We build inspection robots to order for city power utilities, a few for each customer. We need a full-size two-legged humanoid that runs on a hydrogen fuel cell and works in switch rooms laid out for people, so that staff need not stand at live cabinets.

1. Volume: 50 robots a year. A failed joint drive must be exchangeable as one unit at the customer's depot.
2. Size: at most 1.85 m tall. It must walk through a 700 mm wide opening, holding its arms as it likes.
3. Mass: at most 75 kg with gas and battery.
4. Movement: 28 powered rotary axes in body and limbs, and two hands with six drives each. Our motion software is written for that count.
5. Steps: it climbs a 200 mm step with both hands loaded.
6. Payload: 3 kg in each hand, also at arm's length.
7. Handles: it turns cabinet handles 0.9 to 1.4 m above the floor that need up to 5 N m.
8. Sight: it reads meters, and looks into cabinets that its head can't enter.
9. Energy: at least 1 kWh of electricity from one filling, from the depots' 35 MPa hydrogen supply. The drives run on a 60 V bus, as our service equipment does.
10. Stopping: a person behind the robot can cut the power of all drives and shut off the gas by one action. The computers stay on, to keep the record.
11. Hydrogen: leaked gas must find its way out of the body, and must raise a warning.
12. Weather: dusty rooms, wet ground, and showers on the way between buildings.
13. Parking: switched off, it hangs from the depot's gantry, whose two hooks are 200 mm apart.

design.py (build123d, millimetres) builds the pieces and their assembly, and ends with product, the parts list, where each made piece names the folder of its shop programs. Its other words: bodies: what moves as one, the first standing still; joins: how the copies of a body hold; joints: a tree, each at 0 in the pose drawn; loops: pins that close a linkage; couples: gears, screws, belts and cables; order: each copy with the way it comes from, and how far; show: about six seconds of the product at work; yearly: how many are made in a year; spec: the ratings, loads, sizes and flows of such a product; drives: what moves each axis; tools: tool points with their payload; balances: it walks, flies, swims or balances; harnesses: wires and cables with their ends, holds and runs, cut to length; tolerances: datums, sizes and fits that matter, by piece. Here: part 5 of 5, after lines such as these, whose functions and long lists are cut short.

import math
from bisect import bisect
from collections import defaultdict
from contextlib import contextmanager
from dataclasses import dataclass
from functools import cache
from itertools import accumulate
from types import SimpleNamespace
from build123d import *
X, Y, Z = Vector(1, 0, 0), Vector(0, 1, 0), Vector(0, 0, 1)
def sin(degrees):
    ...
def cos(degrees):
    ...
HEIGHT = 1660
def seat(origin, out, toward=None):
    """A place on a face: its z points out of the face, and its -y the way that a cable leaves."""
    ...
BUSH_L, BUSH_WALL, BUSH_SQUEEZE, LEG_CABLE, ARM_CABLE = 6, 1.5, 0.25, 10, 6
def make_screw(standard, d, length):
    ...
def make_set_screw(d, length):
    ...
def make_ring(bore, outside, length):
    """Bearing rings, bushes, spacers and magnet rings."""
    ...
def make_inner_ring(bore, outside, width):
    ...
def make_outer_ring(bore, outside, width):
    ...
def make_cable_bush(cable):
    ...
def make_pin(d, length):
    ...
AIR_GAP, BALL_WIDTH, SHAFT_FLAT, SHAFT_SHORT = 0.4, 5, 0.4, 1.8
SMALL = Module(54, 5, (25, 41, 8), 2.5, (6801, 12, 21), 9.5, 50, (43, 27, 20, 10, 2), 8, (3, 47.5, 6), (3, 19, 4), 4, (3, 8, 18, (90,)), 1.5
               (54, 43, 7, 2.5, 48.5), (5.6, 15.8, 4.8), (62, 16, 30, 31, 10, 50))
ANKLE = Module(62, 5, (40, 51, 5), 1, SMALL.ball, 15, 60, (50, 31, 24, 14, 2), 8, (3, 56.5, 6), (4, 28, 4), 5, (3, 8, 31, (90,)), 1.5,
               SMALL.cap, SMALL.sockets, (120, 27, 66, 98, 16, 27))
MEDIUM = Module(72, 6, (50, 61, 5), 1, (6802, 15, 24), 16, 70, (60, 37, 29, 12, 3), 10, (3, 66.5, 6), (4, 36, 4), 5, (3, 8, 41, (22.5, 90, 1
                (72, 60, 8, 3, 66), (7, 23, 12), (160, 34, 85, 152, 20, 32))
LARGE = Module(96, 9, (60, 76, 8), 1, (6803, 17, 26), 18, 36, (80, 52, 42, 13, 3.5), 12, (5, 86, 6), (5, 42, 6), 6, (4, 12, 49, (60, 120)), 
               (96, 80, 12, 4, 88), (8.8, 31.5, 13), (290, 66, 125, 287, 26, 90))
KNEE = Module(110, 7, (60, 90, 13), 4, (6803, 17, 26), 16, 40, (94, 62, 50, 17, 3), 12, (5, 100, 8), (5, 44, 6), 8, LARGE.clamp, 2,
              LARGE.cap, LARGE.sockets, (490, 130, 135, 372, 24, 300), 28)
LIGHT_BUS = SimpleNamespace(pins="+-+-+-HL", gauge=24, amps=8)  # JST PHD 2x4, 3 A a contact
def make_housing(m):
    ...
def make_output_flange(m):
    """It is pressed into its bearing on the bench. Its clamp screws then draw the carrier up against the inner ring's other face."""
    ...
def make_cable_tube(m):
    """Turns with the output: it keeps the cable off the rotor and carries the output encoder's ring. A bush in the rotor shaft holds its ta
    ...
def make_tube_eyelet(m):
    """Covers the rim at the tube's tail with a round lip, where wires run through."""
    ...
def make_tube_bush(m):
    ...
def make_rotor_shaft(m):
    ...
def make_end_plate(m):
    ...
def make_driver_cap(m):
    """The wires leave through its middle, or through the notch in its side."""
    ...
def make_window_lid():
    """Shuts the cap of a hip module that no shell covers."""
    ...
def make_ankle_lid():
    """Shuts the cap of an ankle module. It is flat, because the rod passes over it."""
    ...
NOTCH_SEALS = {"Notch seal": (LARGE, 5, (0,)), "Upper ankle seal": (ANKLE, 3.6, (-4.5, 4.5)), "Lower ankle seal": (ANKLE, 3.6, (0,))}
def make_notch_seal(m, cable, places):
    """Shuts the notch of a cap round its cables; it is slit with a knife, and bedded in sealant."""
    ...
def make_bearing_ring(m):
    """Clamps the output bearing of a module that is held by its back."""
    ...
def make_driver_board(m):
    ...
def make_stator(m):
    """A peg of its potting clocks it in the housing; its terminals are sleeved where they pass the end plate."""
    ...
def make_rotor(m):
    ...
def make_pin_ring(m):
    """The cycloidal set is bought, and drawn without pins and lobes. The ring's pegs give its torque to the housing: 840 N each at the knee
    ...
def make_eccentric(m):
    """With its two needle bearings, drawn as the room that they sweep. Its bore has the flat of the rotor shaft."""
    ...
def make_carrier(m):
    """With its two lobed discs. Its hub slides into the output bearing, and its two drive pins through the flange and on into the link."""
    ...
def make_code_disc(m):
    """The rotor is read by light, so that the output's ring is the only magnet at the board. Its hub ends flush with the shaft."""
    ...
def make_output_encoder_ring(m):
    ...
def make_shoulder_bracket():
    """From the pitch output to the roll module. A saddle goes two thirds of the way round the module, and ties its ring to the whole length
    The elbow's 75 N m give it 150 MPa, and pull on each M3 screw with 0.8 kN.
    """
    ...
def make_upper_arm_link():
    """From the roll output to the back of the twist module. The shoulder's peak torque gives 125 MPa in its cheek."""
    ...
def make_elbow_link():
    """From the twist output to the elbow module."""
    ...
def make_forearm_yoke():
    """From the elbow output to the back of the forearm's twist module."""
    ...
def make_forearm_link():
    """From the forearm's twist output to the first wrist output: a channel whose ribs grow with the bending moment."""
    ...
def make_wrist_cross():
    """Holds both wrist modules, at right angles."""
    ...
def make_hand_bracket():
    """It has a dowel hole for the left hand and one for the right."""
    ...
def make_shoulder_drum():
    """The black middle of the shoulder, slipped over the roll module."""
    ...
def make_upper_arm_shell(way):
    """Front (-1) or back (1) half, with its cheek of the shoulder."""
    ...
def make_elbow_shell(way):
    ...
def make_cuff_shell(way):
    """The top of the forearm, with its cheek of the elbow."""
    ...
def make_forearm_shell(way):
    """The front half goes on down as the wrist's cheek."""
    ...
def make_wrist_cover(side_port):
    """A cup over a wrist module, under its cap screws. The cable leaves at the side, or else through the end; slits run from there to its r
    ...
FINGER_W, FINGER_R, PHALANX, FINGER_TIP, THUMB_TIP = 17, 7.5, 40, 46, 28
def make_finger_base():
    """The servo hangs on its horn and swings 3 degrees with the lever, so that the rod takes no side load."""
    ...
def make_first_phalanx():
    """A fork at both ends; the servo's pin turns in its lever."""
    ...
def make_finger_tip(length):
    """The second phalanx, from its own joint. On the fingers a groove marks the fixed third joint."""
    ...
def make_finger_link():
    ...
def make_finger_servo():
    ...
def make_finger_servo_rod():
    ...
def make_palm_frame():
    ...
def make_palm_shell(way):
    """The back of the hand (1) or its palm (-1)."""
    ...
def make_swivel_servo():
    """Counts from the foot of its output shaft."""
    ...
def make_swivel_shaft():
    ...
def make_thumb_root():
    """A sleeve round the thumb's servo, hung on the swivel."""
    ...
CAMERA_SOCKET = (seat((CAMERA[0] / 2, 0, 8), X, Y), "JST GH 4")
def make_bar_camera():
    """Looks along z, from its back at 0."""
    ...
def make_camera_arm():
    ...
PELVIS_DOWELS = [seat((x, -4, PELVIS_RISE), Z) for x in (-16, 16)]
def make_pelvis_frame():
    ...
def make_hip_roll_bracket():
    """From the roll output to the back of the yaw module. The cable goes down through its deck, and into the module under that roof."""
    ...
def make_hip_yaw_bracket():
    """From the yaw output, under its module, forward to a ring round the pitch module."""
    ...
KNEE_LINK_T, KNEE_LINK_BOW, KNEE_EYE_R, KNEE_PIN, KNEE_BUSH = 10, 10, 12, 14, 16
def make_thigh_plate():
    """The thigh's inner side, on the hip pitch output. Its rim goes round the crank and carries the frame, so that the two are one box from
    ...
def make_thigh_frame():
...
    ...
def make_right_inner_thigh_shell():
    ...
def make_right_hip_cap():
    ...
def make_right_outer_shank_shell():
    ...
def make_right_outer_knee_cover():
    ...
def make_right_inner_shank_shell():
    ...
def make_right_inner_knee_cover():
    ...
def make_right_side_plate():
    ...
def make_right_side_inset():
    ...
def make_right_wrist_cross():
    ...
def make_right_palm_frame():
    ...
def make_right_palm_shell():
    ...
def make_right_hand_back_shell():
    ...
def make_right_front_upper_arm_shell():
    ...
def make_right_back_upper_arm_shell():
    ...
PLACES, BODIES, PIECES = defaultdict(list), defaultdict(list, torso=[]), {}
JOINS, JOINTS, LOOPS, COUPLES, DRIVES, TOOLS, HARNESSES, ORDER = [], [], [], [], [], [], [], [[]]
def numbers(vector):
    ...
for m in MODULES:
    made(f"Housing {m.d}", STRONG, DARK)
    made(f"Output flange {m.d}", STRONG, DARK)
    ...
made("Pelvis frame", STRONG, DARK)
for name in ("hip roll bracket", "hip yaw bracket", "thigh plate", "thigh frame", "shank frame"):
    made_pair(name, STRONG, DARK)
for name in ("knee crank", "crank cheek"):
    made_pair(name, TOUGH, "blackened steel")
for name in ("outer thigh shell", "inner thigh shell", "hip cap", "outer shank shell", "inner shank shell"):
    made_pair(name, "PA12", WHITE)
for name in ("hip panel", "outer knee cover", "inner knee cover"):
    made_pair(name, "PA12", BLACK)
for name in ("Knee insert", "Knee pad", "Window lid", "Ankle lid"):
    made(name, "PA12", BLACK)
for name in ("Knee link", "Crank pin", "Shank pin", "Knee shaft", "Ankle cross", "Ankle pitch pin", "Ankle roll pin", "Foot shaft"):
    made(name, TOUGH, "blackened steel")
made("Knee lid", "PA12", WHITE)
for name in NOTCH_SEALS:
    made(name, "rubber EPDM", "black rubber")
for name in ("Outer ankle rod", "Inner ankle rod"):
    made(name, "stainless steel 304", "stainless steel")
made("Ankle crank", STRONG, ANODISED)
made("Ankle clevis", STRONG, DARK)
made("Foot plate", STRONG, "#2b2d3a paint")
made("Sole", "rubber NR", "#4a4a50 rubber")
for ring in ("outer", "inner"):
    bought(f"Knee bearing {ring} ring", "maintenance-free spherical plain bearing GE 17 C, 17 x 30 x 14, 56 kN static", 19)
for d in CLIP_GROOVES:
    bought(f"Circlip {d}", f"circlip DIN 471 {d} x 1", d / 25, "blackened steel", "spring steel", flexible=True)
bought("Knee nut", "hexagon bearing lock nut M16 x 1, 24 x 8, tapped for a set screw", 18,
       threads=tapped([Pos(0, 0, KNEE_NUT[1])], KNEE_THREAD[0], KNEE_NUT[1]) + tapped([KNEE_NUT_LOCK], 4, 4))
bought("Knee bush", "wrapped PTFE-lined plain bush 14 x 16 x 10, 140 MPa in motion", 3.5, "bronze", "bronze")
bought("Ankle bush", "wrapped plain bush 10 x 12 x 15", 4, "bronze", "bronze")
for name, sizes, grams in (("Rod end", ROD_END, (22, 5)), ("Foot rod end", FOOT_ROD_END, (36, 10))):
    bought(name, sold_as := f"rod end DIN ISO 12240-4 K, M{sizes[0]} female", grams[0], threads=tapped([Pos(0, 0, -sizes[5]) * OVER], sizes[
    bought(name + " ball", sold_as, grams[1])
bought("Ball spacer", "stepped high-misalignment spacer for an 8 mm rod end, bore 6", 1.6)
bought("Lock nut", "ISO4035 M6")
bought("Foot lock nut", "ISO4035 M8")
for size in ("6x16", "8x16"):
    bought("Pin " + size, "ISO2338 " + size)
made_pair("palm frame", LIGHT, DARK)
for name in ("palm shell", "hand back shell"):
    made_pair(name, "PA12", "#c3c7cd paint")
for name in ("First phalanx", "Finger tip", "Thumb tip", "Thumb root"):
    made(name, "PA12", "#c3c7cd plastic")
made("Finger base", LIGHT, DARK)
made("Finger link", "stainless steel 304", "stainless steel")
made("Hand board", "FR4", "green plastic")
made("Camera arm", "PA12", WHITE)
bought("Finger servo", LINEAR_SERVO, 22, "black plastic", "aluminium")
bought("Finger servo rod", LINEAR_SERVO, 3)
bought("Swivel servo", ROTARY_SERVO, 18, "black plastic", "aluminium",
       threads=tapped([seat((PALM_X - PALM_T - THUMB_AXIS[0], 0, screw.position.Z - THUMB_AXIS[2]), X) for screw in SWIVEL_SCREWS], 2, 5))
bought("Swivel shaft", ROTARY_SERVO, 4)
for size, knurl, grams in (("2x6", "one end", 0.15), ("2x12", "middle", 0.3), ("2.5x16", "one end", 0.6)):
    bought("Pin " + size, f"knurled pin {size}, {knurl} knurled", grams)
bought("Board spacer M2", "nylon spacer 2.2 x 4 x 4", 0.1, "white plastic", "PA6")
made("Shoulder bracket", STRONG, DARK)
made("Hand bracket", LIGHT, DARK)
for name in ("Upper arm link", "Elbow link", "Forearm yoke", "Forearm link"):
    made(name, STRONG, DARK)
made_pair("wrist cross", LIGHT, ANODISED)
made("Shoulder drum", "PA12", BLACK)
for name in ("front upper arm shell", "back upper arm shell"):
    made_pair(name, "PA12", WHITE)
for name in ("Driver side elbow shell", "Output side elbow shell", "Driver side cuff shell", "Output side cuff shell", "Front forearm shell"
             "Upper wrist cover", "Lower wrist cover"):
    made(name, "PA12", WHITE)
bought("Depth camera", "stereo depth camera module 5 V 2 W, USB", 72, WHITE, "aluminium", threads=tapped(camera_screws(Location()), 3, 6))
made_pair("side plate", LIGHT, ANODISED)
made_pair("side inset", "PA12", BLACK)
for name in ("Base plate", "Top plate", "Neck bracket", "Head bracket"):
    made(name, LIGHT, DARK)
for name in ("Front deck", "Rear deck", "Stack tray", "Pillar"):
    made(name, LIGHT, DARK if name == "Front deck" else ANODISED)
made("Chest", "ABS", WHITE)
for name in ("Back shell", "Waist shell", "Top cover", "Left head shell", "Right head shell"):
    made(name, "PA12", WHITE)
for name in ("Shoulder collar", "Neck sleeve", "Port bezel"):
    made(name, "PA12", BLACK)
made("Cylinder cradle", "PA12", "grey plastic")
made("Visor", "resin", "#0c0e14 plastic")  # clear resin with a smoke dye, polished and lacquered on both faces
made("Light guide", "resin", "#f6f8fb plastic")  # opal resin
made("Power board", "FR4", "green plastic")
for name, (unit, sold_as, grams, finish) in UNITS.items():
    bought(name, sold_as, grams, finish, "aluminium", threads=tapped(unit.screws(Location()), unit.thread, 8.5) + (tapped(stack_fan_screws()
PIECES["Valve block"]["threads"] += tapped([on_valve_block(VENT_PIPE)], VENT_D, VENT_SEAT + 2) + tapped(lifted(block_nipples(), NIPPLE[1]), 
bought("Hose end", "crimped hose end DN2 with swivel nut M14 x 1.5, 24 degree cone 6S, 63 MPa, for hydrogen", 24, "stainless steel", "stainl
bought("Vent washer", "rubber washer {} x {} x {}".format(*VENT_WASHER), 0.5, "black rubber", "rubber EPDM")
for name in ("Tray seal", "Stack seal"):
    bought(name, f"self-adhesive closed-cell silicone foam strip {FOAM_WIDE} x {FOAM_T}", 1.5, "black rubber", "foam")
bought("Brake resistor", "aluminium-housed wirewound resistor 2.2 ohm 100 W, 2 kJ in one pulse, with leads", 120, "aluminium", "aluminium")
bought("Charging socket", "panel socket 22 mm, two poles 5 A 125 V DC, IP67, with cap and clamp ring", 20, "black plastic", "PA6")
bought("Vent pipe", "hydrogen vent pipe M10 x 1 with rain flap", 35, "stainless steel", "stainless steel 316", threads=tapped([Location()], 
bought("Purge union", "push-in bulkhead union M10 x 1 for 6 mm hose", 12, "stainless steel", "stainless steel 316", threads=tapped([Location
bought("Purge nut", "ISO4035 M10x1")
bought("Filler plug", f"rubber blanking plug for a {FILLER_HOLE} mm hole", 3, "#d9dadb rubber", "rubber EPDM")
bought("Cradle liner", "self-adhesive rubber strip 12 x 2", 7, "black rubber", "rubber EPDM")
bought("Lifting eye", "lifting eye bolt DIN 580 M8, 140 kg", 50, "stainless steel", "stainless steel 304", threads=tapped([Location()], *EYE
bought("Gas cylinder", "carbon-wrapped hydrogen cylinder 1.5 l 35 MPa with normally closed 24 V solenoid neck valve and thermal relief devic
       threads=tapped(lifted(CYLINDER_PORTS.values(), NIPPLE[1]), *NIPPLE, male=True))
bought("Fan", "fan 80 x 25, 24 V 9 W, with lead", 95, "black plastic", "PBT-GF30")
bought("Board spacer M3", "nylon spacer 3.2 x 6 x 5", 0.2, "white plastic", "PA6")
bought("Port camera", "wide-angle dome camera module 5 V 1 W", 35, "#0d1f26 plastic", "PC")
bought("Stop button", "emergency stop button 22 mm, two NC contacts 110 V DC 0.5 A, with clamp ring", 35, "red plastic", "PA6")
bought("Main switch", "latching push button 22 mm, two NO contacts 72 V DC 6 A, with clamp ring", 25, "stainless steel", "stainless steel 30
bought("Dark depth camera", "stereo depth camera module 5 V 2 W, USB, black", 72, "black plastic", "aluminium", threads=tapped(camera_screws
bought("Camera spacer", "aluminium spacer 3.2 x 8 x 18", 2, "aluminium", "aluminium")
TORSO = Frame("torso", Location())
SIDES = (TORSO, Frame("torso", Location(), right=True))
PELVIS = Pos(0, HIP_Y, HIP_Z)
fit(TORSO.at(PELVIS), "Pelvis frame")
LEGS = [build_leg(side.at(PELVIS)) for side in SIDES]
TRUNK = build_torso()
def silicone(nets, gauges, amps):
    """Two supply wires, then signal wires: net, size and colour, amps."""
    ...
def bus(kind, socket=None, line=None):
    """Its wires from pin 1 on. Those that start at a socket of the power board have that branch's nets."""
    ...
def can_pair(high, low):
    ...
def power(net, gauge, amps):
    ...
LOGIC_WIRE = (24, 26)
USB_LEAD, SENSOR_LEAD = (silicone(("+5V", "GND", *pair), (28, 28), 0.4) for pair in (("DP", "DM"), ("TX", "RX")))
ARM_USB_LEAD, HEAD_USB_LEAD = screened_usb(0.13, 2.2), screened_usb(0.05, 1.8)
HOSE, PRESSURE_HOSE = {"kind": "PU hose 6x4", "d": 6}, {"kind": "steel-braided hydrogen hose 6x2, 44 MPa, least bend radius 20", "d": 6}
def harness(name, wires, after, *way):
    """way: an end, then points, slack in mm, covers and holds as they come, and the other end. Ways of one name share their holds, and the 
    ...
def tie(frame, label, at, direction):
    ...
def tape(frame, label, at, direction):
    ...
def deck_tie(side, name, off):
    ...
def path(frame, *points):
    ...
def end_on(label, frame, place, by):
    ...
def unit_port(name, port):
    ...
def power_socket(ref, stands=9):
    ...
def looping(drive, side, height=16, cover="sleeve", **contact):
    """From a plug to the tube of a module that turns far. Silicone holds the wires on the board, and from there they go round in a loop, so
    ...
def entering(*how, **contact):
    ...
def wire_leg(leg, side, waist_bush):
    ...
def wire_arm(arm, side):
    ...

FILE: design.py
def wire_torso():
    front, rear, cell, at = "@front deck", "@rear deck", "@fuel cell", lambda *points: path(TORSO, *points)
    logic = lambda net, amps: silicone((net, "GND"), LOGIC_WIRE, amps) + can_pair("CAN5H", "CAN5L")
    solenoid = silicone(("+24V", "SWITCHED", "SENSOR", "SENSOR_RETURN"), (26, 26), 0.3)
    flank = lambda side, y, z, off: tie(side, side.handed("side plate-1"), (SIDE_X + off, y, z), Y)
    left, right = SIDES
    harness("neck feed", bus(LIGHT_BUS, "J9", 5), front, power_socket("J9", 10), "ties", 2, *at((41, -85, 1212), (52, -68, 1226)), deck_tie(left, "neck", 1.8), "ties",
            *at((58, -64, 1248), (64, -66, 1270), (74, -60, 1325), (50, -40, 1338), (8, -6, 1344)), *entering(TRUNK.yaw, 1, "window"))
    harness("neck yaw to pitch", bus(LIGHT_BUS), "@neck pitch module", *looping(TRUNK.yaw, -1, after=TRUNK.yaw.board), *at((-1, 0, 1440), (-20, 0, 1460)), *entering(TRUNK.nod, 1, "notch"))
    harness("head camera", HEAD_USB_LEAD, "Dark depth camera-2", {**unit_port("Vision computer", "head"), "fitted_in_place": True},
            *at((-66, -72, 1308), (-74, -58, 1328), (-40, -36, 1340), (-3, -6, 1346), (1, -1, 1372), (1, -1, 1436), (8, -24, 1470), (14, -36, 1505), (40, -48, 1538), (56, -60, 1556)), 10,
            end_on("Dark depth camera-2", TRUNK.head.at(HEAD_CAMERA), *CAMERA_SOCKET))
    harness("chest camera", USB_LEAD, front, unit_port("Vision computer", "chest"), "twisted", *at((64, -84, 1306), (60, -90, 1344)), end_on("Dark depth camera-1", TORSO.at(CHEST_CAMERA), *CAMERA_SOCKET))
    harness("dome camera", USB_LEAD, front, end_on("Port camera-1", TORSO.at(PORT), seat((0, 17, -9), Y, Z), "lead"), "twisted", *at((0, -104, 1100), (0, -104, 1220), (0, -84, 1238)), 30,
            unit_port("Vision computer", "dome"))
    harness("vision supply", logic("VISION", 0.6), front, power_socket("J10"), *at((-37, -84, 1212)), 3, unit_port("Vision computer", "supply"))
    harness("motion buses", silicone(("MOTION", "GND", *(f"CAN{line}{level}" for line in range(1, 6) for level in "HL")), LOGIC_WIRE, 0.6), front,
            power_socket("J13"), "twisted", *at((0, -86, 1144), (0, -84, 1120)), unit_port("Motion computer", "buses"))
    harness("network", {"kind": "Cat6 slim patch cable", "d": 3.6}, front, unit_port("Vision computer", "network"), *at((-96, -80, 1268), (-108, -70, 1240)),
            tape(TORSO, "Front deck-1", (-108, FRONT_FACE - 2, 1195), Z), *at((-108, -66, 1100), (-97, -74, 1071)), unit_port("Motion computer", "network"))
    harness("inertial unit", SENSOR_LEAD, "@base", unit_port("Inertial unit", "data"), *at((0, -58, 974), (0, -72, 984)), {**unit_port("Motion computer", "inertial"), "after": front})
    harness("battery", power("BAT", 12, 25), rear, unit_port("Buffer battery", "power"), *at((-120, 64, 1157), (-127, 44, 1146), (-122, 14, 1135)), flank(right, -6, 1134, 4.2),
            *at((-122, -30, 1135), (-128, -62, 1146), (-112, -98, 1166), (-90, -113, 1176), (-76, -110, 1178)), power_socket("J1", 30))
    harness("charger", power("CHARGE", 16, 13), rear, unit_port("Converter", "charge"), *at((90, 68, 1220), (122, 56, 1180), (124, 24, 1140)), flank(left, -6, 1135, 2.7),
            *at((121, -30, 1137), (125, -62, 1150), (104, -92, 1170), (80, -99, 1178)), power_socket("J2", 20))
    coils = [("COIL1", "AWG24 silicone blue", 0.1), ("COIL2", "AWG24 silicone white", 0.1)]
    harness("fuel cell control", logic("CELL", 1) + coils, rear, unit_port("Converter", "control"), *at((90, 58, 1244), (108, 56, 1160), (122, 48, 1140), (119, 20, 1126)), flank(left, 4, 1124.5, 2), "ties",
            *at((119, -40, 1125), (122, -64, 1130), (96, -88, 1150), (56, -98, 1180), (36, -95, 1200), (20, -88, 1206)), power_socket("J12"))
    harness("stop button", [wire for coil in coils for wire in (("STOP", "AWG24 silicone red", 0.1), coil)], cell,
            {**end_on("Stop button-1", TORSO.at(STOP_BUTTON), seat((0, 0, -32), -Z, Y), "solder"), "pitch": 4}, *at((-10, 155, 1116), (-80, 124, 1110), (-104, 80, 1110), (-122, 50, 1116), (-119, 22, 1124)), 50,
            "ties", back_tie := flank(right, 6, 1125, 2.6), "ties", *at((-119, -40, 1122), (-122, -64, 1122), (-112, -78, 1134), (-88, -82, 1144), (-66, -98, 1149), (-34, -102, 1186), (-20, -88, 1204)),
            power_socket("J11"))
    harness("stop button", power("SHORE", 20, 3), cell, {**end_on("Charging socket-1", TORSO.at(CHARGING_SOCKET), seat((0, 0, -32), -Z, Y), "solder"), "pitch": 6},
            *at((-54, 155, 1110), (-80, 126, 1103), (-104, 80, 1103), (-124, 50, 1110), (-120, 24, 1121)), 50, "twisted", back_tie, "twisted",
            *at((-119, -40, 1128), (-122, -64, 1136), (-110, -76, 1165), (-94, -92, 1186), (-80, -94, 1194)), power_socket("J15", 17))
    harness("brake resistor", [("DUMP", "AWG16 silicone black", 1.5), ("BRAKE", "AWG16 silicone red", 1.5)], front,
            end_on("Brake resistor-1", right.at(BRAKE_RESISTOR), seat((0, -BRAKE_SIZE[1] / 2, BRAKE_SIZE[2] / 2), -Y, Z), "lead"), "twisted",
            *at((-129, -56, 1083), (-122, -78, 1102), (-104, -94, 1132), (-84, -100, 1153)), power_socket("J16", 20))
    poles = [{**end_on("Main switch-1", TORSO.at(MAIN_SWITCH), seat((0, v, -32), -Z, Y), "solder"), "pitch": 4} for v in (4, -4)]
    harness("battery enable", [("ENABLE", "AWG24 silicone white", 0.01), ("ENABLE_RETURN", "AWG24 silicone blue", 0.01)], cell,
            poles[0], "twisted", *at((54, 155, 1120), (80, 130, 1113), (104, 106, 1112), (103, 91, 1115)), 45, unit_port("Buffer battery", "enable"))
    harness("main switch", [("STANDBY", "AWG20 silicone red", 2.4), ("LOGIC", "AWG20 silicone orange", 2.4)], cell,
            poles[1], "twisted", *at((54, 155, 1111), (80, 126, 1103), (104, 80, 1103), (122, 50, 1120), (119, 26, 1129)), 50, flank(left, 14, 1129.5, 2), "twisted",
            *at((118, -40, 1130), (121, -64, 1138), (108, -76, 1170), (94, -92, 1186), (80, -94, 1192)), power_socket("J14", 17))
    harness("stack", power("STACK", 14, 17), cell, unit_port("Fuel cell stack", "power"), *at((-72, 119, 1345), (-71, 98, 1349), (-68, 76, 1330), (-70, 68, 1300), (-83, 64, 1274), (-82, 63, 1257)), unit_port("Converter", "stack"))
    harness("purge solenoid", solenoid, cell, unit_port("Fuel cell stack", "purge"), *at((-31, 121, 1338), (-41, 106, 1344), (-42, 80, 1334), (-38, 68, 1300)), unit_port("Converter", "purge"))
    harness("valve block", solenoid, cell, unit_port("Valve block", "control"), *at((13, 65, 1296)), unit_port("Converter", "valves"))
    harness("leak detector", SENSOR_LEAD, rear, unit_port("Hydrogen detector", "data"), *at((43, 58, 1366), (28, 58, 1338), (2, 57, 1295)), unit_port("Converter", "detector"))
    for k, lead in enumerate(FAN_LEADS, 1):
        x, y, z = lead.position
        harness(f"fan {k}", silicone(("+24V", "SWITCHED"), (26,), 0.4), cell, end_on(f"Fan-{k}", TORSO, lead, "lead"), *at((x, y - 16, z), (x - 6, 80, 1225 + 16 * k)), unit_port("Converter", f"fan {k}"))
    for k, side in enumerate(SIDES, 1):
        cylinder, tip = side.at(CYLINDER), Pos(0, 0, HOSE_END)
        for port, up in GAS_PORTS.items():
            first, last = TRUNK.cylinder_ends[side.named(port)], TRUNK.block_ends[side.named(port)]
            harness(side.named(port + " hose"), PRESSURE_HOSE, last, {**end_on(f"Gas cylinder-{k}", cylinder, CYLINDER_PORTS[port] * tip, GAS), "drawn": first},
                    *path(side, *((BLOCK_PORTS[port] * tip).position + Vector(cos(turned), sin(turned) - 1) * HOSE_BOW for turned in range(-30, 90, 20))),
                    {**end_on("Valve block-1", side, BLOCK_PORTS[port] * tip, GAS), "drawn": last})
        harness(side.named("cylinder valve"), solenoid[:2], cell, end_on(f"Gas cylinder-{k}", cylinder, Pos(0, 0, GAS_Z - CYLINDER_Z + NECK_VALVE_HALF), "lead"),
                *path(side, (53, -1, 1333), (46, 20, 1329), (35, 44, 1308), (27, 64, 1301)), unit_port("Valve block", side.named("valve")))
    harness("stack hose", HOSE, cell, unit_port("Valve block", "outlet"), *at((27, 99, 1341), (33, 120, 1352), (39, 141, 1339)), unit_port("Fuel cell stack", "inlet"))
    harness("purge hose", HOSE, cell, unit_port("Fuel cell stack", "outlet"), *at((42, 146, 1134), (36, 136, 1118), (24, 136, 1102)), 2, end_on("Purge union-1", TORSO, PURGE_OUTLET * Pos(0, 0, PURGE_UNION_L), GAS))


for side, leg, arm, bush in zip(SIDES, LEGS, TRUNK.arms, TRUNK.bushes):
    wire_leg(leg, side, bush)
    wire_arm(arm, side)
wire_torso()


# ================================================================ tolerances
# The pin holes of these pairs are reamed through both pieces while they are screwed together; each pair gets one number, and stays a pair.
REAMED_TOGETHER = [("thigh plate", "thigh frame"), ("knee crank", "crank cheek")]
WAIST_DOWEL_POSITION = 0.02  # each piece has its two holes reamed in one set-up


def waist_dowel_holes(middle):
    return {"features": [{"at": numbers(middle + dowel.position), "size": "H7", "position": WAIST_DOWEL_POSITION} for dowel in PELVIS_DOWELS]}


TOLERANCES = {"together": [[side.handed(name) for name in pair] for pair in REAMED_TOGETHER for side in SIDES],
              "Pelvis frame": waist_dowel_holes(-Z * SHELF / 2), "Base plate": waist_dowel_holes(PELVIS.position + Z * SHELF / 2)}


# ================================================================ at work
def stance(side, hip=0, knee=0, ankle=0, roll=0, yaw=0):
    return {f"{side} {name}": angle for name, angle in (("hip pitch", hip), ("knee", knee), ("ankle pitch", ankle), ("hip roll", -roll), ("ankle roll", roll), ("hip yaw", yaw))}


def reach(side, *angles, grip=0):
    names = ("shoulder pitch", "shoulder roll", "arm twist", "elbow", "forearm twist", "wrist 1", "wrist 2")
    fingers = {f"{side} {name} servo": 10 * grip for name in ("index", "middle", "ring", "little")}
    return {**{f"{side} {name}": angle for name, angle in zip(names, angles + 7 * (0,))}, **fingers, f"{side} thumb servo": 3 * grip, f"{side} thumb swivel": 40 * grip}


def gaze(yaw=0, pitch=0):
    return {"neck yaw": yaw, "neck pitch": pitch}


SHOW = [{"move": {**stance("left", -45, 65, -15, 4, -8), **reach("left", 20), **reach("right", -30, 0, 0, -30)}, "seconds": 0.7},
        {"move": {**stance("left", -18, 0, 15), **stance("right", 14, 0, -14)}, "seconds": 0.5},
        {"move": {**stance("left"), **stance("right", -45, 65, -15, 4, -8), **reach("left", -30, 0, 0, -30), **reach("right", 20)}, "seconds": 0.7},
        {"move": {**stance("right"), **reach("left"), **reach("right"), **gaze(55, 10)}, "seconds": 0.7},
        {"move": {**reach("right", -60, -8, -20, -55, 0, 15, 15), **reach("left", -20, 15, 25, -80, 45, -20, -15, grip=0.4), **gaze(-25, 18)}, "seconds": 1.1},
        {"move": reach("right", -60, -8, -20, -55, 0, 15, 15, grip=1), "seconds": 0.7},
        {"move": reach("right", -60, -8, -20, -55, -90, 15, 15, grip=1), "seconds": 0.7},
        {"move": {**reach("right"), **reach("left"), **gaze()}, "seconds": 1.2}]


def copies(name, shape):
    return [place * shape for place in PLACES[name]]


if __name__ == "__main__":
    assembly = Compound(children=[
        *copies("Pelvis frame", make_pelvis_frame()),  # Pelvis frame
        *copies("Housing 96", make_housing(LARGE)),  # Housing 96
        *copies("Rotor shaft 96", make_rotor_shaft(LARGE)),  # Rotor shaft 96
        *copies("End plate 96", make_end_plate(LARGE)),  # End plate 96
        *copies("Output flange 96", make_output_flange(LARGE)),  # Output flange 96
        *copies("Cable tube 96", make_cable_tube(LARGE)),  # Cable tube 96
        *copies("Driver board 96", make_driver_board(LARGE)),  # Driver board 96
        *copies("Driver cap 96", make_driver_cap(LARGE)),  # Driver cap 96
        *copies("Left hip roll bracket", make_hip_roll_bracket()),  # Left hip roll bracket
        *copies("Bearing ring 96", make_bearing_ring(LARGE)),  # Bearing ring 96
        *copies("Left hip yaw bracket", make_hip_yaw_bracket()),  # Left hip yaw bracket
        *copies("Left thigh plate", make_thigh_plate()),  # Left thigh plate
        *copies("Left hip panel", make_hip_panel()),  # Left hip panel
        *copies("Left thigh frame", make_thigh_frame()),  # Left thigh frame
        *copies("Housing 110", make_housing(KNEE)),  # Housing 110
        *copies("Rotor shaft 110", make_rotor_shaft(KNEE)),  # Rotor shaft 110
        *copies("End plate 110", make_end_plate(KNEE)),  # End plate 110
        *copies("Output flange 110", make_output_flange(KNEE)),  # Output flange 110
        *copies("Cable tube 110", make_cable_tube(KNEE)),  # Cable tube 110
        *copies("Left knee crank", make_knee_crank()),  # Left knee crank
        *copies("Left crank cheek", make_crank_cheek()),  # Left crank cheek
        *copies("Left shank frame", make_shank_frame()),  # Left shank frame
        *copies("Housing 54", make_housing(SMALL)),  # Housing 54
        *copies("Rotor shaft 54", make_rotor_shaft(SMALL)),  # Rotor shaft 54
        *copies("End plate 54", make_end_plate(SMALL)),  # End plate 54
        *copies("Output flange 54", make_output_flange(SMALL)),  # Output flange 54
        *copies("Cable tube 54", make_cable_tube(SMALL)),  # Cable tube 54
        *copies("Driver board 54", make_driver_board(SMALL)),  # Driver board 54
        *copies("Driver cap 54", make_driver_cap(SMALL)),  # Driver cap 54
        *copies("Housing 62", make_housing(ANKLE)),  # Housing 62
        *copies("Rotor shaft 62", make_rotor_shaft(ANKLE)),  # Rotor shaft 62
        *copies("End plate 62", make_end_plate(ANKLE)),  # End plate 62
        *copies("Output flange 62", make_output_flange(ANKLE)),  # Output flange 62
        *copies("Cable tube 62", make_cable_tube(ANKLE)),  # Cable tube 62
        *copies("Ankle crank", make_ankle_crank()),  # Ankle crank
        *copies("Knee link", make_knee_link()),  # Knee link
        *copies("Crank pin", make_crank_pin()),  # Crank pin
        *copies("Shank pin", make_headed_pin(*SHANK_PIN)),  # Shank pin
        *copies("Knee shaft", make_knee_shaft()),  # Knee shaft
        *copies("Ankle cross", make_ankle_cross()),  # Ankle cross
        *copies("Ankle pitch pin", make_headed_pin(*PITCH_PIN)),  # Ankle pitch pin
        *copies("Ankle roll pin", make_headed_pin(*ROLL_PIN)),  # Ankle roll pin
        *copies("Ankle clevis", make_ankle_clevis()),  # Ankle clevis
        *copies("Foot shaft", make_foot_shaft()),  # Foot shaft
        *copies("Foot plate", make_foot_plate()),  # Foot plate
        *copies("Sole", make_sole()),  # Sole
        *copies("Left outer thigh shell", make_thigh_shell(1)),  # Left outer thigh shell
        *copies("Left inner thigh shell", make_thigh_shell(-1)),  # Left inner thigh shell
        *copies("Knee insert", make_knee_insert()),  # Knee insert
        *copies("Knee lid", make_knee_lid()),  # Knee lid
        *copies("Left hip cap", make_hip_cap()),  # Left hip cap
        *copies("Left outer shank shell", make_shank_shell(1)),  # Left outer shank shell
        *copies("Left outer knee cover", make_knee_cover(1)),  # Left outer knee cover
        *copies("Left inner shank shell", make_shank_shell(-1)),  # Left inner shank shell
        *copies("Left inner knee cover", make_knee_cover(-1)),  # Left inner knee cover
        *copies("Knee pad", make_knee_pad()),  # Knee pad
        *copies("Outer ankle rod", make_ankle_rod("outer")),  # Outer ankle rod
        *copies("Inner ankle rod", make_ankle_rod("inner")),  # Inner ankle rod
        *copies("Window lid", make_window_lid()),  # Window lid
        *copies("Notch seal", make_notch_seal(*NOTCH_SEALS["Notch seal"])),  # Notch seal
        *copies("Upper ankle seal", make_notch_seal(*NOTCH_SEALS["Upper ankle seal"])),  # Upper ankle seal
        *copies("Lower ankle seal", make_notch_seal(*NOTCH_SEALS["Lower ankle seal"])),  # Lower ankle seal
        *copies("Ankle lid", make_ankle_lid()),  # Ankle lid
        *copies("Right hip roll bracket", make_right_hip_roll_bracket()),  # Right hip roll bracket
        *copies("Right hip yaw bracket", make_right_hip_yaw_bracket()),  # Right hip yaw bracket
        *copies("Right thigh plate", make_right_thigh_plate()),  # Right thigh plate
        *copies("Right hip panel", make_right_hip_panel()),  # Right hip panel
        *copies("Right thigh frame", make_right_thigh_frame()),  # Right thigh frame
        *copies("Right knee crank", make_right_knee_crank()),  # Right knee crank
        *copies("Right crank cheek", make_right_crank_cheek()),  # Right crank cheek
        *copies("Right shank frame", make_right_shank_frame()),  # Right shank frame
        *copies("Right outer thigh shell", make_right_outer_thigh_shell()),  # Right outer thigh shell
        *copies("Right inner thigh shell", make_right_inner_thigh_shell()),  # Right inner thigh shell
        *copies("Right hip cap", make_right_hip_cap()),  # Right hip cap
        *copies("Right outer shank shell", make_right_outer_shank_shell()),  # Right outer shank shell
        *copies("Right outer knee cover", make_right_outer_knee_cover()),  # Right outer knee cover
        *copies("Right inner shank shell", make_right_inner_shank_shell()),  # Right inner shank shell
        *copies("Right inner knee cover", make_right_inner_knee_cover()),  # Right inner knee cover
        *copies("Base plate", make_base_plate()),  # Base plate
        *copies("Left side plate", make_side_plate()),  # Left side plate
        *copies("Right side plate", make_right_side_plate()),  # Right side plate
        *copies("Housing 72", make_housing(MEDIUM)),  # Housing 72
        *copies("Rotor shaft 72", make_rotor_shaft(MEDIUM)),  # Rotor shaft 72
        *copies("End plate 72", make_end_plate(MEDIUM)),  # End plate 72
        *copies("Output flange 72", make_output_flange(MEDIUM)),  # Output flange 72
        *copies("Cable tube 72", make_cable_tube(MEDIUM)),  # Cable tube 72
        *copies("Driver board 72", make_driver_board(MEDIUM)),  # Driver board 72
        *copies("Driver cap 72", make_driver_cap(MEDIUM)),  # Driver cap 72
        *copies("Top plate", make_top_plate()),  # Top plate
        *copies("Bearing ring 54", make_bearing_ring(SMALL)),  # Bearing ring 54
        *copies("Cylinder cradle", make_cylinder_cradle()),  # Cylinder cradle
        *copies("Front deck", make_front_deck()),  # Front deck
        *copies("Power board", make_power_board()),  # Power board
        *copies("Rear deck", make_rear_deck()),  # Rear deck
        *copies("Pillar", make_pillar()),  # Pillar
        *copies("Stack tray", make_stack_tray()),  # Stack tray
        *copies("Shoulder collar", make_shoulder_collar()),  # Shoulder collar
        *copies("Top cover", make_top_cover()),  # Top cover
        *copies("Waist shell", make_waist_shell()),  # Waist shell
        *copies("Chest", make_chest()),  # Chest
        *copies("Light guide", make_light_guide()),  # Light guide
        *copies("Port bezel", make_port_bezel()),  # Port bezel
        *copies("Back shell", make_back_shell()),  # Back shell
        *copies("Left side inset", make_side_inset()),  # Left side inset
        *copies("Right side inset", make_right_side_inset()),  # Right side inset
        *copies("Bearing ring 72", make_bearing_ring(MEDIUM)),  # Bearing ring 72
        *copies("Shoulder bracket", make_shoulder_bracket()),  # Shoulder bracket
        *copies("Shoulder drum", make_shoulder_drum()),  # Shoulder drum
        *copies("Upper arm link", make_upper_arm_link()),  # Upper arm link
        *copies("Elbow link", make_elbow_link()),  # Elbow link
        *copies("Output side elbow shell", make_elbow_shell(1)),  # Output side elbow shell
        *copies("Forearm yoke", make_forearm_yoke()),  # Forearm yoke
        *copies("Forearm link", make_forearm_link()),  # Forearm link
        *copies("Left wrist cross", make_wrist_cross()),  # Left wrist cross
        *copies("Left palm frame", make_palm_frame()),  # Left palm frame
        *copies("Finger base", make_finger_base()),  # Finger base
        *copies("Finger link", make_finger_link()),  # Finger link
        *copies("First phalanx", make_first_phalanx()),  # First phalanx
        *copies("Finger tip", make_finger_tip(FINGER_TIP)),  # Finger tip
        *copies("Hand board", make_hand_board()),  # Hand board
        *copies("Left palm shell", make_palm_shell(-1)),  # Left palm shell
        *copies("Left hand back shell", make_palm_shell(1)),  # Left hand back shell
        *copies("Thumb root", make_thumb_root()),  # Thumb root
        *copies("Thumb tip", make_finger_tip(THUMB_TIP)),  # Thumb tip
        *copies("Hand bracket", make_hand_bracket()),  # Hand bracket
        *copies("Upper wrist cover", make_wrist_cover(side_port=False)),  # Upper wrist cover
        *copies("Lower wrist cover", make_wrist_cover(side_port=True)),  # Lower wrist cover
        *copies("Driver side elbow shell", make_elbow_shell(-1)),  # Driver side elbow shell
        *copies("Front forearm shell", make_forearm_shell(-1)),  # Front forearm shell
        *copies("Driver side cuff shell", make_cuff_shell(-1)),  # Driver side cuff shell
        *copies("Back forearm shell", make_forearm_shell(1)),  # Back forearm shell
        *copies("Output side cuff shell", make_cuff_shell(1)),  # Output side cuff shell
        *copies("Left front upper arm shell", make_upper_arm_shell(-1)),  # Left front upper arm shell
        *copies("Left back upper arm shell", make_upper_arm_shell(1)),  # Left back upper arm shell
        *copies("Right wrist cross", make_right_wrist_cross()),  # Right wrist cross
        *copies("Right palm frame", make_right_palm_frame()),  # Right palm frame
        *copies("Right palm shell", make_right_palm_shell()),  # Right palm shell
        *copies("Right hand back shell", make_right_hand_back_shell()),  # Right hand back shell
        *copies("Camera arm", make_camera_arm()),  # Camera arm
        *copies("Right front upper arm shell", make_right_front_upper_arm_shell()),  # Right front upper arm shell
        *copies("Right back upper arm shell", make_right_back_upper_arm_shell()),  # Right back upper arm shell
        *copies("Neck sleeve", make_neck_sleeve()),  # Neck sleeve
        *copies("Neck bracket", make_neck_bracket()),  # Neck bracket
        *copies("Head bracket", make_head_bracket()),  # Head bracket
        *copies("Left head shell", make_head_shell(1)),  # Left head shell
        *copies("Visor", make_visor()),  # Visor
        *copies("Right head shell", make_head_shell(-1)),  # Right head shell
        *copies("Bearing 6803 outer ring", make_outer_ring(*LARGE.ball[1:], BALL_WIDTH)),  # Bearing 6803 outer ring
        *copies("Bearing 6803 inner ring", make_inner_ring(*LARGE.ball[1:], BALL_WIDTH)),  # Bearing 6803 inner ring
        *copies("Stator 96", make_stator(LARGE)),  # Stator 96
        *copies("Rotor 96", make_rotor(LARGE)),  # Rotor 96
        *copies("Pin ring 96", make_pin_ring(LARGE)),  # Pin ring 96
        *copies("Cycloid carrier 96", make_carrier(LARGE)),  # Cycloid carrier 96
        *copies("Eccentric 96", make_eccentric(LARGE)),  # Eccentric 96
        *copies("Output bearing 96 outer ring", make_outer_ring(*LARGE.roller)),  # Output bearing 96 outer ring

        *copies("Output bearing 96 inner ring", make_inner_ring(*LARGE.roller)),  # Output bearing 96 inner ring
        *copies("Code disc 17", make_code_disc(LARGE)),  # Code disc 17
        *copies("Output encoder ring 12", make_output_encoder_ring(LARGE)),  # Output encoder ring 12
        *copies("Tube bush 12", make_tube_bush(LARGE)),  # Tube bush 12
        *copies("Knee bearing outer ring", make_knee_bearing_outer_ring()),  # Knee bearing outer ring
        *copies("Knee bearing inner ring", make_knee_bearing_inner_ring()),  # Knee bearing inner ring
        *copies("Pin 6x16", make_pin(6, 16)),  # Pin 6x16
        *copies("Stator 110", make_stator(KNEE)),  # Stator 110
        *copies("Rotor 110", make_rotor(KNEE)),  # Rotor 110
        *copies("Pin ring 110", make_pin_ring(KNEE)),  # Pin ring 110
        *copies("Cycloid carrier 110", make_carrier(KNEE)),  # Cycloid carrier 110
        *copies("Eccentric 110", make_eccentric(KNEE)),  # Eccentric 110
        *copies("Output bearing 110 outer ring", make_outer_ring(*KNEE.roller)),  # Output bearing 110 outer ring
        *copies("Output bearing 110 inner ring", make_inner_ring(*KNEE.roller)),  # Output bearing 110 inner ring
        *copies("Bearing 6801 outer ring", make_outer_ring(*SMALL.ball[1:], BALL_WIDTH)),  # Bearing 6801 outer ring
        *copies("Bearing 6801 inner ring", make_inner_ring(*SMALL.ball[1:], BALL_WIDTH)),  # Bearing 6801 inner ring
        *copies("Stator 54", make_stator(SMALL)),  # Stator 54
        *copies("Rotor 54", make_rotor(SMALL)),  # Rotor 54
        *copies("Pin ring 54", make_pin_ring(SMALL)),  # Pin ring 54
        *copies("Cycloid carrier 54", make_carrier(SMALL)),  # Cycloid carrier 54
        *copies("Eccentric 54", make_eccentric(SMALL)),  # Eccentric 54
        *copies("Output bearing 54 outer ring", make_outer_ring(*SMALL.roller)),  # Output bearing 54 outer ring
        *copies("Output bearing 54 inner ring", make_inner_ring(*SMALL.roller)),  # Output bearing 54 inner ring
        *copies("Code disc 12", make_code_disc(SMALL)),  # Code disc 12
        *copies("Output encoder ring 8", make_output_encoder_ring(SMALL)),  # Output encoder ring 8
        *copies("Tube bush 8", make_tube_bush(SMALL)),  # Tube bush 8
        *copies("Tube eyelet 8", make_tube_eyelet(SMALL)),  # Tube eyelet 8
        *copies("Tube eyelet 10", make_tube_eyelet(MEDIUM)),  # Tube eyelet 10
        *copies("Stator 62", make_stator(ANKLE)),  # Stator 62
        *copies("Rotor 62", make_rotor(ANKLE)),  # Rotor 62
        *copies("Pin ring 62", make_pin_ring(ANKLE)),  # Pin ring 62
        *copies("Cycloid carrier 62", make_carrier(ANKLE)),  # Cycloid carrier 62
        *copies("Eccentric 62", make_eccentric(ANKLE)),  # Eccentric 62
        *copies("Output bearing 62 outer ring", make_outer_ring(*ANKLE.roller)),  # Output bearing 62 outer ring
        *copies("Output bearing 62 inner ring", make_inner_ring(*ANKLE.roller)),  # Output bearing 62 inner ring
        *copies("Knee bush", make_wrapped_bush(KNEE_PIN, KNEE_BUSH, KNEE_LINK_T)),  # Knee bush
        *copies("Circlip 14", make_circlip(KNEE_PIN)),  # Circlip 14
        *copies("Circlip 10", make_circlip(ANKLE_PIN)),  # Circlip 10
        *copies("Knee nut", make_knee_nut()),  # Knee nut
        *copies("Set screw M4x4", make_set_screw(4, 4)),  # Set screw M4x4
        *copies("Ankle bush", make_wrapped_bush(ANKLE_PIN, ANKLE_BUSH, 15)),  # Ankle bush
        *copies("Cable bush 10", make_cable_bush(LEG_CABLE)),  # Cable bush 10
        *copies("Ball spacer", make_ball_spacer()),  # Ball spacer
        *copies("Lock nut", make_nut(ROD_END[0], *LOCK_NUT)),  # Lock nut
        *copies("Rod end", make_rod_end(ROD_END)),  # Rod end
        *copies("Rod end ball", make_rod_end_ball(ROD_END)),  # Rod end ball
        *copies("Foot lock nut", make_nut(FOOT_ROD_END[0], *FOOT_LOCK_NUT)),  # Foot lock nut
        *copies("Foot rod end", make_rod_end(FOOT_ROD_END)),  # Foot rod end
        *copies("Foot rod end ball", make_rod_end_ball(FOOT_ROD_END)),  # Foot rod end ball
        *copies("Pin 8x16", make_pin(8, 16)),  # Pin 8x16
        *copies("Pin 3x28", make_pin(3, 28)),  # Pin 3x28
        *copies("Pin 4x32", make_pin(4, 32)),  # Pin 4x32
        *copies("Pin 8x14", make_pin(8, 14)),  # Pin 8x14
        *copies("Pin 5x10", make_pin(5, 10)),  # Pin 5x10
        *copies("Inertial unit", make_unit(INERTIAL_UNIT)),  # Inertial unit
        *copies("Bearing 6802 outer ring", make_outer_ring(*MEDIUM.ball[1:], BALL_WIDTH)),  # Bearing 6802 outer ring
        *copies("Bearing 6802 inner ring", make_inner_ring(*MEDIUM.ball[1:], BALL_WIDTH)),  # Bearing 6802 inner ring
        *copies("Stator 72", make_stator(MEDIUM)),  # Stator 72
        *copies("Rotor 72", make_rotor(MEDIUM)),  # Rotor 72
        *copies("Pin ring 72", make_pin_ring(MEDIUM)),  # Pin ring 72
        *copies("Cycloid carrier 72", make_carrier(MEDIUM)),  # Cycloid carrier 72
        *copies("Eccentric 72", make_eccentric(MEDIUM)),  # Eccentric 72
        *copies("Output bearing 72 outer ring", make_outer_ring(*MEDIUM.roller)),  # Output bearing 72 outer ring
        *copies("Output bearing 72 inner ring", make_inner_ring(*MEDIUM.roller)),  # Output bearing 72 inner ring
        *copies("Code disc 15", make_code_disc(MEDIUM)),  # Code disc 15
        *copies("Output encoder ring 10", make_output_encoder_ring(MEDIUM)),  # Output encoder ring 10
        *copies("Tube bush 10", make_tube_bush(MEDIUM)),  # Tube bush 10
        *copies("Gas cylinder", make_gas_cylinder()),  # Gas cylinder
        *copies("Motion computer", make_unit(MOTION_COMPUTER)),  # Motion computer
        *copies("Vision computer", make_unit(VISION_COMPUTER)),  # Vision computer
        *copies("Board spacer M3", make_ring(3.2, 6, SPACER)),  # Board spacer M3
        *copies("Camera spacer", make_ring(3.2, 8, FRONT_FACE - CHEST_CAMERA.position.Y)),  # Camera spacer
        *copies("Dark depth camera", make_bar_camera()),  # Dark depth camera
        *copies("Buffer battery", make_unit(BATTERY)),  # Buffer battery
        *copies("Converter", make_unit(CONVERTER)),  # Converter
        *copies("Hydrogen detector", make_unit(GAS_DETECTOR)),  # Hydrogen detector
        *copies("Valve block", make_valve_block()),  # Valve block
        *copies("Vent pipe", make_vent_pipe()),  # Vent pipe
        *copies("Vent washer", make_ring(*VENT_WASHER)),  # Vent washer
        *copies("Hose end", make_hose_end()),  # Hose end
        *copies("Tray seal", make_tray_seal()),  # Tray seal
        *copies("Stack seal", make_stack_seal()),  # Stack seal
        *copies("Brake resistor", make_brake_resistor()),  # Brake resistor
        *copies("Charging socket", make_charging_socket()),  # Charging socket
        *copies("Filler plug", make_filler_plug()),  # Filler plug
        *copies("Purge union", make_purge_union()),  # Purge union
        *copies("Purge nut", make_nut(PURGE_THREAD, *PURGE_NUT)),  # Purge nut
        *copies("Cradle liner", make_cradle_liner()),  # Cradle liner
        *copies("Lifting eye", make_lifting_eye()),  # Lifting eye
        *copies("Fuel cell stack", make_stack()),  # Fuel cell stack
        *copies("Fan", make_fan()),  # Fan
        *copies("Port camera", make_port_camera()),  # Port camera
        *copies("Stop button", make_stop_button()),  # Stop button
        *copies("Main switch", make_main_switch()),  # Main switch
        *copies("Pin 2x6", make_pin(2, 6)),  # Pin 2x6
        *copies("Pin 2.5x16", make_pin(2.5, 16)),  # Pin 2.5x16
        *copies("Finger servo", make_finger_servo()),  # Finger servo
        *copies("Finger servo rod", make_finger_servo_rod()),  # Finger servo rod
        *copies("Pin 2x12", make_pin(2, 12)),  # Pin 2x12
        *copies("Swivel servo", make_swivel_servo()),  # Swivel servo
        *copies("Swivel shaft", make_swivel_shaft()),  # Swivel shaft
        *copies("Board spacer M2", make_ring(2.2, 4, 4)),  # Board spacer M2
        *copies("Cable bush 6", make_cable_bush(ARM_CABLE)),  # Cable bush 6
        *copies("Depth camera", make_bar_camera()),  # Depth camera
        *copies("Countersunk screw M3x10", make_screw("ISO10642", 3, 10)),  # Countersunk screw M3x10
        *copies("Countersunk screw M3x12", make_screw("ISO10642", 3, 12)),  # Countersunk screw M3x12
        *copies("Countersunk screw M4x12", make_screw("ISO10642", 4, 12)),  # Countersunk screw M4x12
        *copies("Countersunk screw M4x14", make_screw("ISO10642", 4, 14)),  # Countersunk screw M4x14
        *copies("Countersunk screw M4x16", make_screw("ISO10642", 4, 16)),  # Countersunk screw M4x16
        *copies("Countersunk screw M5x14", make_screw("ISO10642", 5, 14)),  # Countersunk screw M5x14
        *copies("Countersunk screw M5x16", make_screw("ISO10642", 5, 16)),  # Countersunk screw M5x16
        *copies("Countersunk screw M5x20", make_screw("ISO10642", 5, 20)),  # Countersunk screw M5x20
        *copies("Countersunk screw M5x30", make_screw("ISO10642", 5, 30)),  # Countersunk screw M5x30
        *copies("Cap screw M2x6", make_screw("ISO4762", 2, 6)),  # Cap screw M2x6
        *copies("Cap screw M2x8", make_screw("ISO4762", 2, 8)),  # Cap screw M2x8
        *copies("Cap screw M2.5x12", make_screw("ISO4762", 2.5, 12)),  # Cap screw M2.5x12
        *copies("Cap screw M2.5x16", make_screw("ISO4762", 2.5, 16)),  # Cap screw M2.5x16
        *copies("Cap screw M2.5x25", make_screw("ISO4762", 2.5, 25)),  # Cap screw M2.5x25
        *copies("Cap screw M2.5x30", make_screw("ISO4762", 2.5, 30)),  # Cap screw M2.5x30
        *copies("Cap screw M3x8", make_screw("ISO4762", 3, 8)),  # Cap screw M3x8
        *copies("Cap screw M3x10", make_screw("ISO4762", 3, 10)),  # Cap screw M3x10
        *copies("Cap screw M3x14", make_screw("ISO4762", 3, 14)),  # Cap screw M3x14
        *copies("Cap screw M3x25", make_screw("ISO4762", 3, 25)),  # Cap screw M3x25
        *copies("Cap screw M3x30", make_screw("ISO4762", 3, 30)),  # Cap screw M3x30
        *copies("Cap screw M3x35", make_screw("ISO4762", 3, 35)),  # Cap screw M3x35
        *copies("Cap screw M4x12", make_screw("ISO4762", 4, 12)),  # Cap screw M4x12
        *copies("Cap screw M4x14", make_screw("ISO4762", 4, 14)),  # Cap screw M4x14
        *copies("Cap screw M4x16", make_screw("ISO4762", 4, 16)),  # Cap screw M4x16
        *copies("Cap screw M4x25", make_screw("ISO4762", 4, 25)),  # Cap screw M4x25
        *copies("Cap screw M4x30", make_screw("ISO4762", 4, 30)),  # Cap screw M4x30
        *copies("Cap screw M4x40", make_screw("ISO4762", 4, 40)),  # Cap screw M4x40
        *copies("Cap screw M5x20", make_screw("ISO4762", 5, 20)),  # Cap screw M5x20
        *copies("Cap screw M5x25", make_screw("ISO4762", 5, 25)),  # Cap screw M5x25
        *copies("Cap screw M6x25", make_screw("ISO4762", 6, 25)),  # Cap screw M6x25
        *copies("Button screw M3x6", make_screw("ISO7380", 3, 6)),  # Button screw M3x6
        *copies("Button screw M3x8", make_screw("ISO7380", 3, 8)),  # Button screw M3x8
        *copies("Button screw M3x10", make_screw("ISO7380", 3, 10)),  # Button screw M3x10
        *copies("Button screw M4x10", make_screw("ISO7380", 4, 10)),  # Button screw M4x10
        *copies("Button screw M4x16", make_screw("ISO7380", 4, 16)),  # Button screw M4x16
        *copies("Button screw M4x30", make_screw("ISO7380", 4, 30)),  # Button screw M4x30
        *copies("Button screw M5x16", make_screw("ISO7380", 5, 16)),  # Button screw M5x16
        *copies("Button screw M6x16", make_screw("ISO7380", 6, 16)),  # Button screw M6x16
        *copies("Button screw M6x20", make_screw("ISO7380", 6, 20)),  # Button screw M6x20
        *copies("Tapping screw 2.2x6.5", make_screw("TAPPING", 2.2, 6.5)),  # Tapping screw 2.2x6.5
        *copies("Tapping screw 2.9x13", make_screw("TAPPING", 2.9, 13)),  # Tapping screw 2.9x13
    ])

product = {
    "name": "Hydrogen inspection humanoid",
    "yearly": 50,
    "pieces": {name: PIECES[name] for name in PLACES},
    "bodies": dict(BODIES),
    "joins": JOINS,
    "joints": JOINTS,
    "loops": LOOPS,
    "couples": COUPLES,
    "drives": DRIVES,
    "tools": TOOLS,
    "balances": True,
    "harnesses": HARNESSES,
    "order": ORDER[0],
    "show": SHOW,
    "tolerances": TOLERANCES,
    "spec": {"grams": 60000, "size": [None, None, HEIGHT], "volts": 60,
             "flows": [{"of": "air", "bar": 0, "in": [-108, VENT_Y, VENT_Z[1]], "out": [108, VENT_Y, VENT_Z[1]]}]},
}
